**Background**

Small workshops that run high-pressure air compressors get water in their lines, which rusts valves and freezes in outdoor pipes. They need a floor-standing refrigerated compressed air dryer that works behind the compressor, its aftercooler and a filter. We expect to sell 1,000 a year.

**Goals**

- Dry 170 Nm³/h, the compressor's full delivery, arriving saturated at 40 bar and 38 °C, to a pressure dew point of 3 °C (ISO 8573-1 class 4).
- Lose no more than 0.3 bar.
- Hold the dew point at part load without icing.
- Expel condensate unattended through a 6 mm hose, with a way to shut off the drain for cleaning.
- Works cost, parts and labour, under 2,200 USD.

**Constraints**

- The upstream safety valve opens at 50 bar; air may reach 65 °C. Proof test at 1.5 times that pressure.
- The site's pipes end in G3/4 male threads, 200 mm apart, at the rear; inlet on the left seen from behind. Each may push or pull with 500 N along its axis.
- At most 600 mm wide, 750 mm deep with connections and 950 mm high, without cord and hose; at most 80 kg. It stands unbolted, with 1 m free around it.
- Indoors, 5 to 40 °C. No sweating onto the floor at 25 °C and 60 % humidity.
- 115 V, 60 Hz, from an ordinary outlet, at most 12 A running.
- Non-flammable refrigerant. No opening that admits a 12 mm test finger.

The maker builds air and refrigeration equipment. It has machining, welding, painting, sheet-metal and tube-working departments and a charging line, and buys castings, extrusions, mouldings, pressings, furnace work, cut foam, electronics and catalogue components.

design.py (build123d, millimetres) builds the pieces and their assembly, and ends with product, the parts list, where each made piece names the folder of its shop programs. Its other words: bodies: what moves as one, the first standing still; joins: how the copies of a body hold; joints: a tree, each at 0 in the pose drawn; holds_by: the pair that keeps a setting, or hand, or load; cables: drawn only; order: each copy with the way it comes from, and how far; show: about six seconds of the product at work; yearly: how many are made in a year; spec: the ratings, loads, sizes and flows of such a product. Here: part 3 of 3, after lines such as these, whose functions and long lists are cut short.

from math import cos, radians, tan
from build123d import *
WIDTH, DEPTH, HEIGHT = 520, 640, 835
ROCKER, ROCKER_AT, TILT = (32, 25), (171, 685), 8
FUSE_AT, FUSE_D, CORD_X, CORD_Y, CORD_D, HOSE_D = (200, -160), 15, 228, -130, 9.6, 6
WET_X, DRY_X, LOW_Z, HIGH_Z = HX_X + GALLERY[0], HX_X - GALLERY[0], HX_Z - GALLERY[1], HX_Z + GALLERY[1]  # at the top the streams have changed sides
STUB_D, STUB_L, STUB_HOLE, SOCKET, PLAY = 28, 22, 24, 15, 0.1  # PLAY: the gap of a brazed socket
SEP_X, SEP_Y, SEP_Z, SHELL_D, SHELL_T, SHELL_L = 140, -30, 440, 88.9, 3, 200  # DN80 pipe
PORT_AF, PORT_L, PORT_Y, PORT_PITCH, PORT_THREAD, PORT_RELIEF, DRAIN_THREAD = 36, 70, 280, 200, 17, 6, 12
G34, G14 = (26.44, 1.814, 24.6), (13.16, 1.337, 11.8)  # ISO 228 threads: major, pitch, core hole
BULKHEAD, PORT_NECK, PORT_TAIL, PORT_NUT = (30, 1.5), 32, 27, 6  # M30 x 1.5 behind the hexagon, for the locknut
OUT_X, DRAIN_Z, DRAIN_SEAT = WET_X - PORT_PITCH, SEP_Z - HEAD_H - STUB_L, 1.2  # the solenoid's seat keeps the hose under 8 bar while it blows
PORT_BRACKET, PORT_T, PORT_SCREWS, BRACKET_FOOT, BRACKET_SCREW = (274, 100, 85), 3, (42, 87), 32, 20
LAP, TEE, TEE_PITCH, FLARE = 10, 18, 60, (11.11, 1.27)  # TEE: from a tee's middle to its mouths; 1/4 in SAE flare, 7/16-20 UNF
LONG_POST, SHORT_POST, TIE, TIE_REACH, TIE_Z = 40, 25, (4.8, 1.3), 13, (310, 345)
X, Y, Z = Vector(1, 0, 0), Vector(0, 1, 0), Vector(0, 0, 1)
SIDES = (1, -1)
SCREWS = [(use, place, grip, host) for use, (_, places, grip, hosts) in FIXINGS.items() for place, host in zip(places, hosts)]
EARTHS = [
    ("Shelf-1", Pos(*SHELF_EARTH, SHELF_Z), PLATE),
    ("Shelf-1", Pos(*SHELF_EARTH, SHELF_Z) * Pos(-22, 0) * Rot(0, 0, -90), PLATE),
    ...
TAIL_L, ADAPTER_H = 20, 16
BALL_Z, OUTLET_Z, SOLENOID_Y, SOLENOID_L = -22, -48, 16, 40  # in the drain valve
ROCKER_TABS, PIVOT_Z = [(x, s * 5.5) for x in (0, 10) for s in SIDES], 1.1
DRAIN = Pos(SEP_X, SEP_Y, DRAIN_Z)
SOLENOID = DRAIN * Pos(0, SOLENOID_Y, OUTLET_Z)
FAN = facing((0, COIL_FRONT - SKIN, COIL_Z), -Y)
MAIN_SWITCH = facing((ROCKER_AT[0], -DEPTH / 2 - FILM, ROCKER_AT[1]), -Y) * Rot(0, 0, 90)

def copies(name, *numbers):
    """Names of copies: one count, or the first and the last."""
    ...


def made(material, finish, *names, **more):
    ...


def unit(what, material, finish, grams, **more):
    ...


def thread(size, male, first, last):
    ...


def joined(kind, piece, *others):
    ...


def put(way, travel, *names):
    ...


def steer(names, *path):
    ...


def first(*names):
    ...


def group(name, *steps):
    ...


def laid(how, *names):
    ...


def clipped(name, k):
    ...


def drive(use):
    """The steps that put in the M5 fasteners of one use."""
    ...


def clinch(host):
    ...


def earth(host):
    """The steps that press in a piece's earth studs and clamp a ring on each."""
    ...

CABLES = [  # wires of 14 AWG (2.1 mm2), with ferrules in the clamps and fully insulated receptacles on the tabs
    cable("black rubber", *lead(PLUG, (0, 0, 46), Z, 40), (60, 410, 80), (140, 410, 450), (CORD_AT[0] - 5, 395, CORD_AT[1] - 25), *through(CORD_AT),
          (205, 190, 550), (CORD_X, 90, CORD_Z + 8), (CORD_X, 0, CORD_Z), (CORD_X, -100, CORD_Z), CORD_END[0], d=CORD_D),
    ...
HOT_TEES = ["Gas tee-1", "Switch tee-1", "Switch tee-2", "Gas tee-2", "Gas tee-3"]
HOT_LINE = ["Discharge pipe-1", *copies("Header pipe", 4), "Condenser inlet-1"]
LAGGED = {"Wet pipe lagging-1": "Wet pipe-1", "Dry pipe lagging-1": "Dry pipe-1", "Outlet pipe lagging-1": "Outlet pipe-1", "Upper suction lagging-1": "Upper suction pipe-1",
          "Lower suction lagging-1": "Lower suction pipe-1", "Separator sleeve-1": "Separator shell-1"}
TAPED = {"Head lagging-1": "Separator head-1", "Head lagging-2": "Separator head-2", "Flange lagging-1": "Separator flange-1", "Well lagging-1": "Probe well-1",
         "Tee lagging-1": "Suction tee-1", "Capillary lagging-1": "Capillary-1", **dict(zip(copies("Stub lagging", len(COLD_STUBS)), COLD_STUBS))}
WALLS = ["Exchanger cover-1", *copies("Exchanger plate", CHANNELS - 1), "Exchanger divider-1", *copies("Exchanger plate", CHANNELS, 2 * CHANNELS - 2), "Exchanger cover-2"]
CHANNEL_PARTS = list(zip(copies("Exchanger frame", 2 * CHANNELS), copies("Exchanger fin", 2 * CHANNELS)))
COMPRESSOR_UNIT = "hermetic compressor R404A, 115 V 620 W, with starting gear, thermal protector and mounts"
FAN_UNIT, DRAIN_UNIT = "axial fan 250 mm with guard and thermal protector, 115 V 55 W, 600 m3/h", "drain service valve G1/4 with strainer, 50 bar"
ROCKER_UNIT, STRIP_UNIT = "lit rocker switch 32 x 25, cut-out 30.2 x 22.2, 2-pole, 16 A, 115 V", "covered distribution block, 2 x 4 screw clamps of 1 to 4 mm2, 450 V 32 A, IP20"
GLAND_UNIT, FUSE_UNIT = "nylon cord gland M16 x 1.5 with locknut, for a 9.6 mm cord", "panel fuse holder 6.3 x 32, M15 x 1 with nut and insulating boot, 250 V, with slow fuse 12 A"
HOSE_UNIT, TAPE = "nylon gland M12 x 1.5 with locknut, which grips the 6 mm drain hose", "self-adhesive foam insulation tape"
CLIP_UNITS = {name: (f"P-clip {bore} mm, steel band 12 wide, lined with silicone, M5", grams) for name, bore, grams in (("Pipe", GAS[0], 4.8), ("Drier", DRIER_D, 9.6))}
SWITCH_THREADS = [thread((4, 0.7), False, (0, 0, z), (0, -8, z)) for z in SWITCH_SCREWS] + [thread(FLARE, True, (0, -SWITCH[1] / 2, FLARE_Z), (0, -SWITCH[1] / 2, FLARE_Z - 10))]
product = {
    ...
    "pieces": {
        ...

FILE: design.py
        **made("foam", "black rubber", "Exchanger pad", "Exchanger wrap", "Exchanger sole", "Separator sleeve", "Cover gasket"),
        **made("foam", "black rubber", "Drain jacket", "Drain cover", flexible=True),
        **made("copper", "copper", "Inlet pipe", "Outlet pipe", "Wet pipe", "Dry pipe", "Condenser inlet", "Condenser tail", "Discharge pipe", "Header pipe", "Hot gas pipe",
               "Upper suction pipe", "Lower suction pipe", "Switch line", "Capillary"),
        **made("brass C360", "brass", "Air port", threads=[thread(BULKHEAD, True, (0, 0, SOCKET), (0, 0, PORT_NECK - PORT_T))]),
        "Port nut": unit("bulkhead locknut M30 x 1.5, 36 across flats, 6 high", "brass", "brass", 23, threads=[thread(BULKHEAD, False, (0, 0, 0), (0, 0, PORT_NUT))]),

        "Condenser": unit("finned-tube condenser coil 350 x 288 x 64, 3.5 m2, 1.8 kW, copper tube in aluminium fins, cased on four sides", "aluminium", "aluminium", 3550),
        "Compressor": unit(COMPRESSOR_UNIT, "steel", "black paint", 10800),
        "Compressor mounts": unit(COMPRESSOR_UNIT, "rubber", "black rubber", 36),
        "Compressor sleeves": unit(COMPRESSOR_UNIT, "steel", "zinc steel", 36),
        "Fan guard": unit(FAN_UNIT, "steel", "black paint", 1400),
        "Fan rotor": unit(FAN_UNIT, "aluminium", "aluminium", 700),
        "Filter drier": unit("spun copper filter drier 24 x 110, 8 mm to 3 mm", "copper", "copper", 75),
        **{f"{name} tee": unit(f"copper reducing tee {size} in", "copper", "copper", grams)
           for name, size, grams in (("Suction", "1/2 x 1/2 x 1/4", 20), ("Gas", "5/16 x 5/16 x 1/4", 13), ("Switch", "5/16 x 5/16 x 1/8", 12))},
        "Bypass valve": unit("hot gas bypass valve R404A, set to 5.2 bar, 1/4 in solder ends", "brass", "brass", 300),

        "Relief valve": unit("refrigerant relief valve 34 bar, G1/4", "brass", "brass", 130, threads=[thread(G14, True, (0, 0, 0), (0, 0, -9))]),
        "Relief adapter": unit("adapter, 1/4 in solder tail to G1/4", "brass", "brass", 33, threads=[thread(G14, False, (0, 0, TAIL_L + ADAPTER_H), (0, 0, TAIL_L + ADAPTER_H - 11))]),
        "Flare nut": unit("1/4 in SAE swivel flare nut with solder sleeve for 3 mm tube", "brass", "brass", 26, threads=[thread(FLARE, False, (0, 0, 0), (0, 0, -11))]),
        "Service valve": unit("capped refrigerant access valve, 1/4 in solder tail", "brass", "brass", 30),
        "High-pressure switch": unit("high-pressure cut-out 28.8 bar, manual reset, 1/4 in flare, 115 V 16 A", "steel", "grey plastic", 300, threads=SWITCH_THREADS),
        "Fan switch": unit("fan pressure switch, on 20 bar, off 16 bar, 1/4 in flare, 115 V 16 A", "steel", "grey plastic", 300, threads=SWITCH_THREADS),
        "Demister": unit("knitted stainless wire demister pad 83 x 50 between two support grids", "stainless steel 316", "stainless steel", 60),
        **{f"{name} lagging": unit(f"slit foam pipe insulation {bore} x 9", "foam", "black rubber", 15, flexible=True)
           for name, bore in (("Wet pipe", 22), ("Dry pipe", 22), ("Outlet pipe", 22), ("Upper suction", 13), ("Lower suction", 13))},
        **{f"{name} lagging": unit(f"{TAPE} {width} x 3", "foam", "black rubber", grams, flexible=True)
           for name, width, grams in (("Head", 50, 15), ("Flange", 25, 12), ("Tee", 38, 2), ("Stub", 13, 1), ("Well", 10, 0.5), ("Capillary", 13, 4))},
        "Flange spacer": unit("nylon spacer 5.3 x 15 x 10", "pa6", "white plastic", 1.8),
        **{f"{name} post": unit(f"male-female hexagon standoff M5 x {length} + 8, 8 across flats", "steel", "zinc steel", 0.4 * length,
                                threads=[thread((5, 0.8), True, (0, 0, 0), (0, 0, -8)), thread((5, 0.8), False, (0, 0, length), (0, 0, length - 10))])
           for name, length in (("Long", LONG_POST), ("Short", SHORT_POST))},
        **{f"{name} clip": unit(what, "steel", "zinc steel", grams, flexible=True) for name, (what, grams) in CLIP_UNITS.items()},
        **{f"{name} clip lining": unit(what, "silicone", "black rubber", grams / 8) for name, (what, grams) in CLIP_UNITS.items()},
        "Coil tie": unit("cable tie 4.8 x 200, screw eye M5, nylon", "pa66", "black plastic", 1, flexible=True),
        "Riser tie": unit("cable tie 4.8 x 200, nylon", "pa66", "black plastic", 1, flexible=True),
        "Drain valve": unit(DRAIN_UNIT, "brass", "nickel", 170, threads=[thread(G14, True, (0, 0, 0), (0, 0, 10)), thread(G14, True, (0, SOLENOID_Y, OUTLET_Z), (0, SOLENOID_Y + 9, OUTLET_Z))]),
        "Drain lever": unit(DRAIN_UNIT, "brass", "red paint", 20),
        "Solenoid valve": unit("solenoid drain valve 2/2, G1/4, closed at rest, seat 1.2 mm, 50 bar, 115 V 8 W", "brass", "brass", 320,
                               threads=[thread(G14, False, (0, 0, 0), (0, 11, 0)), thread(G14, False, (0, SOLENOID_L, 0), (0, SOLENOID_L - 11, 0))]),
        "Hose fitting": unit("compression fitting G1/4 with support sleeve for 6 x 4 PA12 hose, straight, 60 bar", "brass", "nickel", 32, threads=[thread(G14, True, (0, 0, 0), (0, 0, -7))]),
        "Hose gland": unit(HOSE_UNIT, "pa6", "light grey plastic", 4, threads=[thread((12, 1.5), True, (0, 0, 0), (0, 0, -8))]),
        "Hose gland nut": unit(HOSE_UNIT, "pa6", "light grey plastic", 1, threads=[thread((12, 1.5), False, (0, 0, 0), (0, 0, 5))]),
        "Probe": unit("NTC temperature probe 10k, overmoulded, 6 x 40", "tpe", "black plastic", 3),
        "Power supply": unit("encapsulated power supply module for a board, 115 V in, 5 V out, 3 W", "pbt", "black plastic", 20),
        **{f"{name} washer": unit(f"spring lock washer M{d}, DIN 127 B, zinc plated", "spring steel", "zinc steel", grams) for name, d, grams in (("Earth", 5, 0.4), ("Fan", 5, 0.4), ("Compressor", 6, 0.8))},
        "Fuse holder": unit(FUSE_UNIT, "pa6", "black plastic", 14, threads=[thread((FUSE_D, 1), True, (0, 0, 0), (0, 0, -12))]),
        "Fuse nut": unit(FUSE_UNIT, "pa6", "black plastic", 1, threads=[thread((FUSE_D, 1), False, (0, 0, 0), (0, 0, 3))]),
        "Fuse boot": unit(FUSE_UNIT, "pvc", "black rubber", 5, flexible=True),
        "Cord clip": unit("nylon P-clip for a 9.5 mm cord, M5 hole", "pa6", "black plastic", 1.5),
        "Main switch": unit(ROCKER_UNIT, "pa66", "black plastic", 12),
        "Rocker": unit(ROCKER_UNIT, "pc", "red plastic", 4),
        "Terminal strip": unit(STRIP_UNIT, "pa6", "white plastic", 25),
        "Terminal tubes": unit(STRIP_UNIT, "brass", "brass", 17),
        "Terminal cover": unit(STRIP_UNIT, "pc", "clear", 9),
        "Earth bar": unit("brass earth bar 9 x 9, 12 screw clamps of 1 to 6 mm2", "brass", "brass", 60),
        "Earth ring": unit("crimp ring terminal M5, 1.5-2.5 mm2", "copper, tinned", "tin", 0.9),
        # Stainless, which conducts a third of what plain steel does, where they reach cold metal
        **{name: {"bought": size, "material": "stainless steel 304", "finish": "stainless steel"} for name, size in (("Separator screw", "ISO7045 M5x20"), ("Foot bolt", "ISO4017 M6x20"))},
        "Gland": unit(GLAND_UNIT, "pa6", "light grey plastic", 6, threads=[thread((16, 1.5), True, (0, 0, 0), (0, 0, -8))]),
        "Gland nut": unit(GLAND_UNIT, "pa6", "light grey plastic", 1.3, threads=[thread((16, 1.5), False, (0, 0, 0), (0, 0, 5))]),
        "Plug": unit("moulded earthed mains plug NEMA 5-15P on 3 m of cord 14/3, 125 V 15 A", "pvc", "black plastic", 27),
        **{name: {"bought": size} for name, size in (
            ("Screw", "ISO7045 M5x8"), ("Clip screw", "ISO7045 M5x8"), ("Bracket screw", "ISO7045 M5x10"), ("Clinch nut", "CLINCH M5"), ("Lid screw", "ISO7045 M6x12"), ("Standoff", "STANDOFF M6x25"), ("Peg", "STUD M5x10"),
            ("Earth stud", "STUD M5x10"), ("Earth nut", "ISO4032 M5"), ("Compressor bolt", "ISO4017 M6x30"), ("Compressor nut", "CLINCH M6"),
            ("Switch screw", "ISO7045 M4x8"), ("Strip screw", "ISO7045 M3x8"), ("Strip nut", "CLINCH M3"), ("Controller screw", "TAPPING 2.9x13"))},
    },
    "bodies": {"cabinet": ["Base-1"], "fan": ["Fan rotor-1"], "rocker": ["Rocker-1"], "drain lever": ["Drain lever-1"]},
    "joints": [
        {"name": "fan", "type": "hinge", "on": "cabinet", "moves": "fan", "at": FAN.position, "axis": Y},
        {"name": "switch", "type": "hinge", "on": "cabinet", "moves": "rocker", "at": (MAIN_SWITCH * Pos(0, 0, PIVOT_Z)).position, "axis": -X, "range": [0, 2 * TILT],
         "holds_by": ["Rocker-1", "Main switch-1"]},
        {"name": "drain", "type": "hinge", "on": "cabinet", "moves": "drain lever", "at": (DRAIN * Pos(0, 0, BALL_Z)).position, "axis": -X, "range": [0, 90],
         "holds_by": ["Drain lever-1", "Drain valve-1"]},
    ],
    "joins": [
        # Self-clinching: the sheet flows into each shank's groove, which is not drawn
        *[[f"Clinch nut-{k}", host, "press"] for k, (_, _, _, host) in enumerate(SCREWS, 1)], *[[f"Earth stud-{k}", host, "press"] for k, (host, _, _) in enumerate(EARTHS, 1)],
        *joined("press", "Base-1", *copies("Peg", 4), *copies("Compressor nut", 4)), *joined("press", "Shelf-1", *copies("Strip nut", 4)),
        *joined("press", "Rear panel-1", *copies("Standoff", 2)), *joined("press", "Front panel-1", *copies("Standoff", 3, 4)),
        # Spot-welded before the panels are painted; the warnings are self-adhesive
        *joined("weld", "Rear panel-1", *copies("Leg plate", 2)), *joined("weld", "Front panel-1", *copies("Leg plate", 3, 4)),
        *joined("glue", "Rear panel-1", *copies("Deck warning", 2)), *joined("glue", "Front panel-1", *copies("Deck warning", 3, 4)),
        # Controls; label, fascia and gasket are self-adhesive
        *joined("glue", "Front panel-1", "Label-1", "Cover gasket-1"), ["Fascia-1", "Bezel-1", "glue"], ["Power supply-1", "Controller board-1", "solder"],
        ["Main switch-1", "Front panel-1", "snap"], ["Terminal cover-1", "Terminal strip-1", "snap"], ["Fuse boot-1", "Fuse holder-1", "press"],
        # Exchanger: brazed under a weight in a vacuum furnace; a copper foil of 0.05 lies on each face and melts into the joint, and is not drawn
        *[[part, wall, "braze"] for k, parts in enumerate(CHANNEL_PARTS) for part in parts for wall in WALLS[k:k + 2]],
        *joined("braze", "Exchanger cover-1", *copies("Air stub", 3)), *joined("braze", "Exchanger cover-2", "Air stub-4", "Suction stub-1", "Capillary stub-1"),
        # Separator: TIG welded; the demister is only tacked, at its grids
        *joined("weld", "Separator shell-1", *copies("Separator head", 2), "Separator flange-1", "Air stub-5", "Probe well-1", "Demister-1"),
        ["Drain boss-1", "Separator head-1", "weld"], ["Air stub-6", "Separator head-2", "weld"],
        ["Probe-1", "Probe well-1", "glue"],  # potted with heat-conducting silicone
        # Pipework: silver brazed by torch, for which solder is the nearest word
        *joined("solder", "Inlet pipe-1", "Air stub-2", "Air port-1"), *joined("solder", "Outlet pipe-1", "Air stub-3", "Air port-2"),
        *joined("solder", "Wet pipe-1", "Air stub-4", "Air stub-5"), *joined("solder", "Dry pipe-1", "Air stub-6", "Air stub-1"),
        ["Condenser inlet-1", "Condenser-1", "solder"], *joined("solder", "Condenser tail-1", "Condenser-1", "Filter drier-1"),
        *[[tube, tee, "solder"] for k, tee in enumerate(HOT_TEES) for tube in HOT_LINE[k:k + 2]],
        *joined("solder", "Hot gas pipe-1", "Gas tee-1", "Bypass valve-1"), ["Relief adapter-1", "Gas tee-2", "solder"], ["Service valve-1", "Gas tee-3", "solder"],
        *[[f"Switch line-{k}", f"{part}-{k}", "solder"] for k in (1, 2) for part in ("Switch tee", "Flare nut")],
        *joined("solder", "Suction tee-1", "Upper suction pipe-1", "Lower suction pipe-1", "Bypass valve-1"), ["Upper suction pipe-1", "Suction stub-1", "solder"],
        *joined("solder", "Compressor-1", "Discharge pipe-1", "Lower suction pipe-1", "Service valve-2"), *joined("solder", "Capillary-1", "Filter drier-1", "Capillary stub-1"),
        ["Pipe clip lining-1", "Discharge pipe-1", "clamp"], ["Pipe clip lining-2", "Header pipe-3", "clamp"], ["Drier clip lining-1", "Filter drier-1", "clamp"],
        *joined("tie", "Capillary-1", "Coil tie-1", *copies("Riser tie", 2)), *joined("tie", "Lower suction lagging-1", *copies("Riser tie", 2)),
        # Insulation
        ["Exchanger pad-1", "Exchanger cover-1", "glue"], ["Exchanger pad-2", "Exchanger cover-2", "glue"], *joined("glue", "Exchanger wrap-1", *copies("Exchanger cover", 2)),
        ["Exchanger sole-1", "Exchanger divider-1", "glue"], ["Drain jacket-1", "Solenoid valve-1", "press"],
        ["Drain cover-1", "Drain jacket-1", "glue"],  # hook-and-loop tape, for which glue is the nearest word
        *[[foam, cold, "glue"] for foam, cold in (LAGGED | TAPED).items()],
    ],
    "cables": CABLES,
    "order": [
        group("exchanger", first(WALLS[0]), *[put(-Y, 10, *names) for parts, wall in zip(CHANNEL_PARTS, WALLS[1:]) for names in (parts, [wall])],
              put(Y, 15, *copies("Air stub", 3)), put(-Y, 15, "Air stub-4", "Suction stub-1", "Capillary stub-1")),
        group("separator", first("Separator shell-1"), put(-Z, 60, "Separator flange-1"), put(-Y, 15, "Air stub-5"), put(X, 35, "Probe well-1"), put(Z, 80, "Demister-1"),
              put(-Z, 10, "Separator head-1"), put(Z, 10, "Separator head-2"), put(-Z, 15, "Drain boss-1"), put(Z, 15, "Air stub-6"), put(Z, 25, "Dry pipe-1")),
        group("ports", first("Port bracket-1"), put(Y, 40, *copies("Air port", 2)), put(-Y, 35, *copies("Port nut", 2))),  # the nuts are tightened after brazing
        group("air module", first("@exchanger"), put(Y, 200, "@separator"), put(-Y, 30, "Wet pipe-1"), put(Y, 30, "Inlet pipe-1", "Outlet pipe-1"), put(Y, 110, "@ports"),
              put(Y, 10, "Foot spacer-1"), put(-Y, 10, "Foot spacer-2"), put(Y, 10, "Exchanger foot-1"), put(-Y, 10, "Exchanger foot-2"),
              put(Y, 25, *copies("Foot bolt", 2)), put(-Y, 25, *copies("Foot bolt", 3, 4))),
        group("hot line", first(HOT_TEES[0]), put(-Y, 15, HOT_LINE[0]), *[put(Y, 15, name) for pair in zip(HOT_LINE[1:], HOT_TEES[1:]) for name in pair],
              put(-X, 15, *copies("Switch line", 2)), put(Z, 15, *copies("Flare nut", 2)), put(X, 15, "Relief adapter-1"), put(-Z, 15, "Service valve-1")),
        group("suction line", first("Suction tee-1"), put(Z, 20, "Upper suction pipe-1"), put(-Z, 20, "Lower suction pipe-1")),
        group("bypass", first("Hot gas pipe-1"), put(Z, 20, "Bypass valve-1")),
        group("switches", first("Switch bracket-1"), put(-X, 10, "High-pressure switch-1", "Fan switch-1"), put(X, 12, *copies("Switch screw", 4))),
        # The upper deck is piped on the bench, joint by joint; when it has cooled, the sole slides under the stack and the switches are screwed on
        group("upper deck", first("Shelf-1"), *clinch("Shelf-1"), put(-Z, 15, *copies("Strip nut", 4)), *earth("Shelf-1"), put(Z, 10, *copies("Flange spacer", 4)),
              put(Z, 120, "@air module"), *drive("exchanger"), *drive("separator"), *drive("ports"),
              put(-Z, 100, "@hot line"), put(-Y, 200, "Capillary-1"), put(-Y, 200, "@suction line"), put(-X, 150, "@bypass"),
              *drive("hot line"), clipped("Pipe", 1), clipped("Pipe", 2), put(-Z, 15, *copies("Clip screw", 2)),
              put(-X, 105, "Exchanger sole-1"), put(Z, 50, "@switches"), *drive("switches"),
              put(-Z, 90, "Fuse holder-1"), put(Z, 55, "Fuse nut-1"), put(Z, 45, "Fuse boot-1"),
              put(Z, 20, "Terminal strip-1", "Terminal tubes-1"), put(Z, 20, "Earth bar-1"), put(Z, 25, *copies("Strip screw", 4))),
        group("shroud", first("Fan shroud-1"), *clinch("Fan shroud-1"), put(-Y, 40, "Fan guard-1", "Fan rotor-1"), put(-Y, 5, *copies("Fan washer", 4)), *drive("fan")),
        group("condenser", first("Condenser-1"), put(-X, 20, "Condenser inlet-1", "Condenser tail-1"), put(-Y, 20, "Filter drier-1"),
              *clinch("Condenser-1"), put(-Y, 60, "@shroud"), *drive("shroud")),
        group("rear", first("Rear panel-1"), put(-Z, 70, *copies("Leg plate", 2)), put(X, 5, "Deck warning-1"), put(-X, 5, "Deck warning-2"), *clinch("Rear panel-1"), put(-Z, 30, *copies("Standoff", 2)), *earth("Rear panel-1"),
              put(Y, 15, "Gland-1", "Hose gland-1"), put(-Y, 12, "Gland nut-1", "Hose gland nut-1")),
        group("board", first("Controller board-1"), put(Y, 10, "Power supply-1")),
        group("front", first("Front panel-1"), put(-Z, 70, *copies("Leg plate", 3, 4)), put(X, 5, "Deck warning-3"), put(-X, 5, "Deck warning-4"), *clinch("Front panel-1"), put(-Z, 30, *copies("Standoff", 3, 4)), *earth("Front panel-1"), put(-Y, 5, "Label-1"), put(Y, 10, "Cover gasket-1"),
              put(-Y, 35, "Main switch-1", "Rocker-1"), put(-Y, 20, "Bezel-1"), put(-Y, 5, "Fascia-1"), put(Y, 30, "@board"), put(Y, 40, "Controller cover-1"),
              put(Y, 40, *copies("Controller screw", 2))),
        *[group(name, first(host), *earth(host)) for name, host in (("right", "Side panel-1"), ("left", "Side panel-2"), ("lid", "Lid-1"))],
        first("Base-1"), *clinch("Base-1"), put(-Z, 15, *copies("Peg", 4), *copies("Compressor nut", 4)), *earth("Base-1"),
        put(Z, 50, "@condenser"), *drive("condenser"),
        # The base lies on a block and the upper deck hangs in the hoist until both end panels are screwed on; only then are the decks brazed together, through the open sides
        put(Y, 150, "@rear"), *drive("rear base"), put(-Y, 700, "@upper deck"), *drive("rear shelf"), put(-Y, 150, "@front"), *drive("front base"), *drive("front shelf"),
        steer(["Compressor-1", "Compressor mounts-1", "Compressor sleeves-1"], 30 * Y, 450 * X), put(Z, 15, "Service valve-2"),
        *[steer([f"Compressor {part}-{k}"], 70 * Z, s * 220 * X) for k, s in enumerate(2 * SIDES, 1) for part in ("washer", "bolt")],
        # Relief valve, clips and lagging go on after the last torch; these threads and the drain's take anaerobic sealant, which is not drawn
        put(X, 15, "Relief valve-1"), put(-Z, 20, "Drain valve-1", "Drain lever-1"), put(Y, 15, "Solenoid valve-1"), put(Y, 15, "Hose fitting-1"),
        steer(["Long post-3"], 70 * Z, 30 * Y, -130 * X), *laid("tied", "Coil tie-1"), steer(["Clip screw-3"], 40 * Z, 30 * Y, -130 * X),
        steer(["Short post-1"], 70 * Z, -100 * X), clipped("Drier", 1), steer(["Clip screw-4"], 40 * Z, -100 * X),
        *laid("opened", *copies("Exchanger pad", 2), "Exchanger wrap-1", *LAGGED), put(-X, 55, "Drain jacket-1"), put(X, 65, "Drain cover-1"), *laid("wound", *TAPED), *laid("tied", *copies("Riser tie", 2)),
        put(X, 50, "Probe-1"), put(Y, 20, "Plug-1"), put(Z, 10, "Cord clip-1"), *drive("cord clip"), steer(["Terminal cover-1"], 120 * Z, 60 * Y, 260 * Z),
        *[steer([name], 8 * Z, s * 60 * X) for name, s in zip(("@right", "@left"), SIDES)], *drive("sides"),
        put(Z, 30, "@lid"), put(Z, 20, *copies("Lid screw", 4)),
    ],
    "show": [{"move": {"switch": 2 * TILT}, "seconds": 0.6}, {"light": True, "seconds": 0.8}, {"move": {"fan": 2880}, "seconds": 4.6, "steady": True}],
    "spec": {
        "size": [WIDTH, None, HEIGHT], "grams": 71000, "volts": 115, "watts": 700,
        "mates": [["Air port-1", "G3/4"], ["Air port-2", "G3/4"]],
        "loads": [*[{"in": name, "bar": 50} for name in ("Separator shell-1", "Wet pipe-1", "Dry pipe-1")], {"on": "Air port-2", "newtons": 500, "way": -Y}],
        "flows": [
            {"of": "air", "bar": 50, "in": (WET_X, PORT_Y + PORT_L - 5, LOW_Z), "out": (OUT_X, PORT_Y + PORT_L - 5, LOW_Z)},
            {"of": "water", "bar": 50, "in": (SEP_X, SEP_Y, DRAIN_Z + 15), "out": (SOLENOID * Pos(0, SOLENOID_L - 6, 0)).position, "open": {"drain": 0}, "shut": {"drain": 90}, "bore": DRAIN_SEAT},
        ],
    },
}
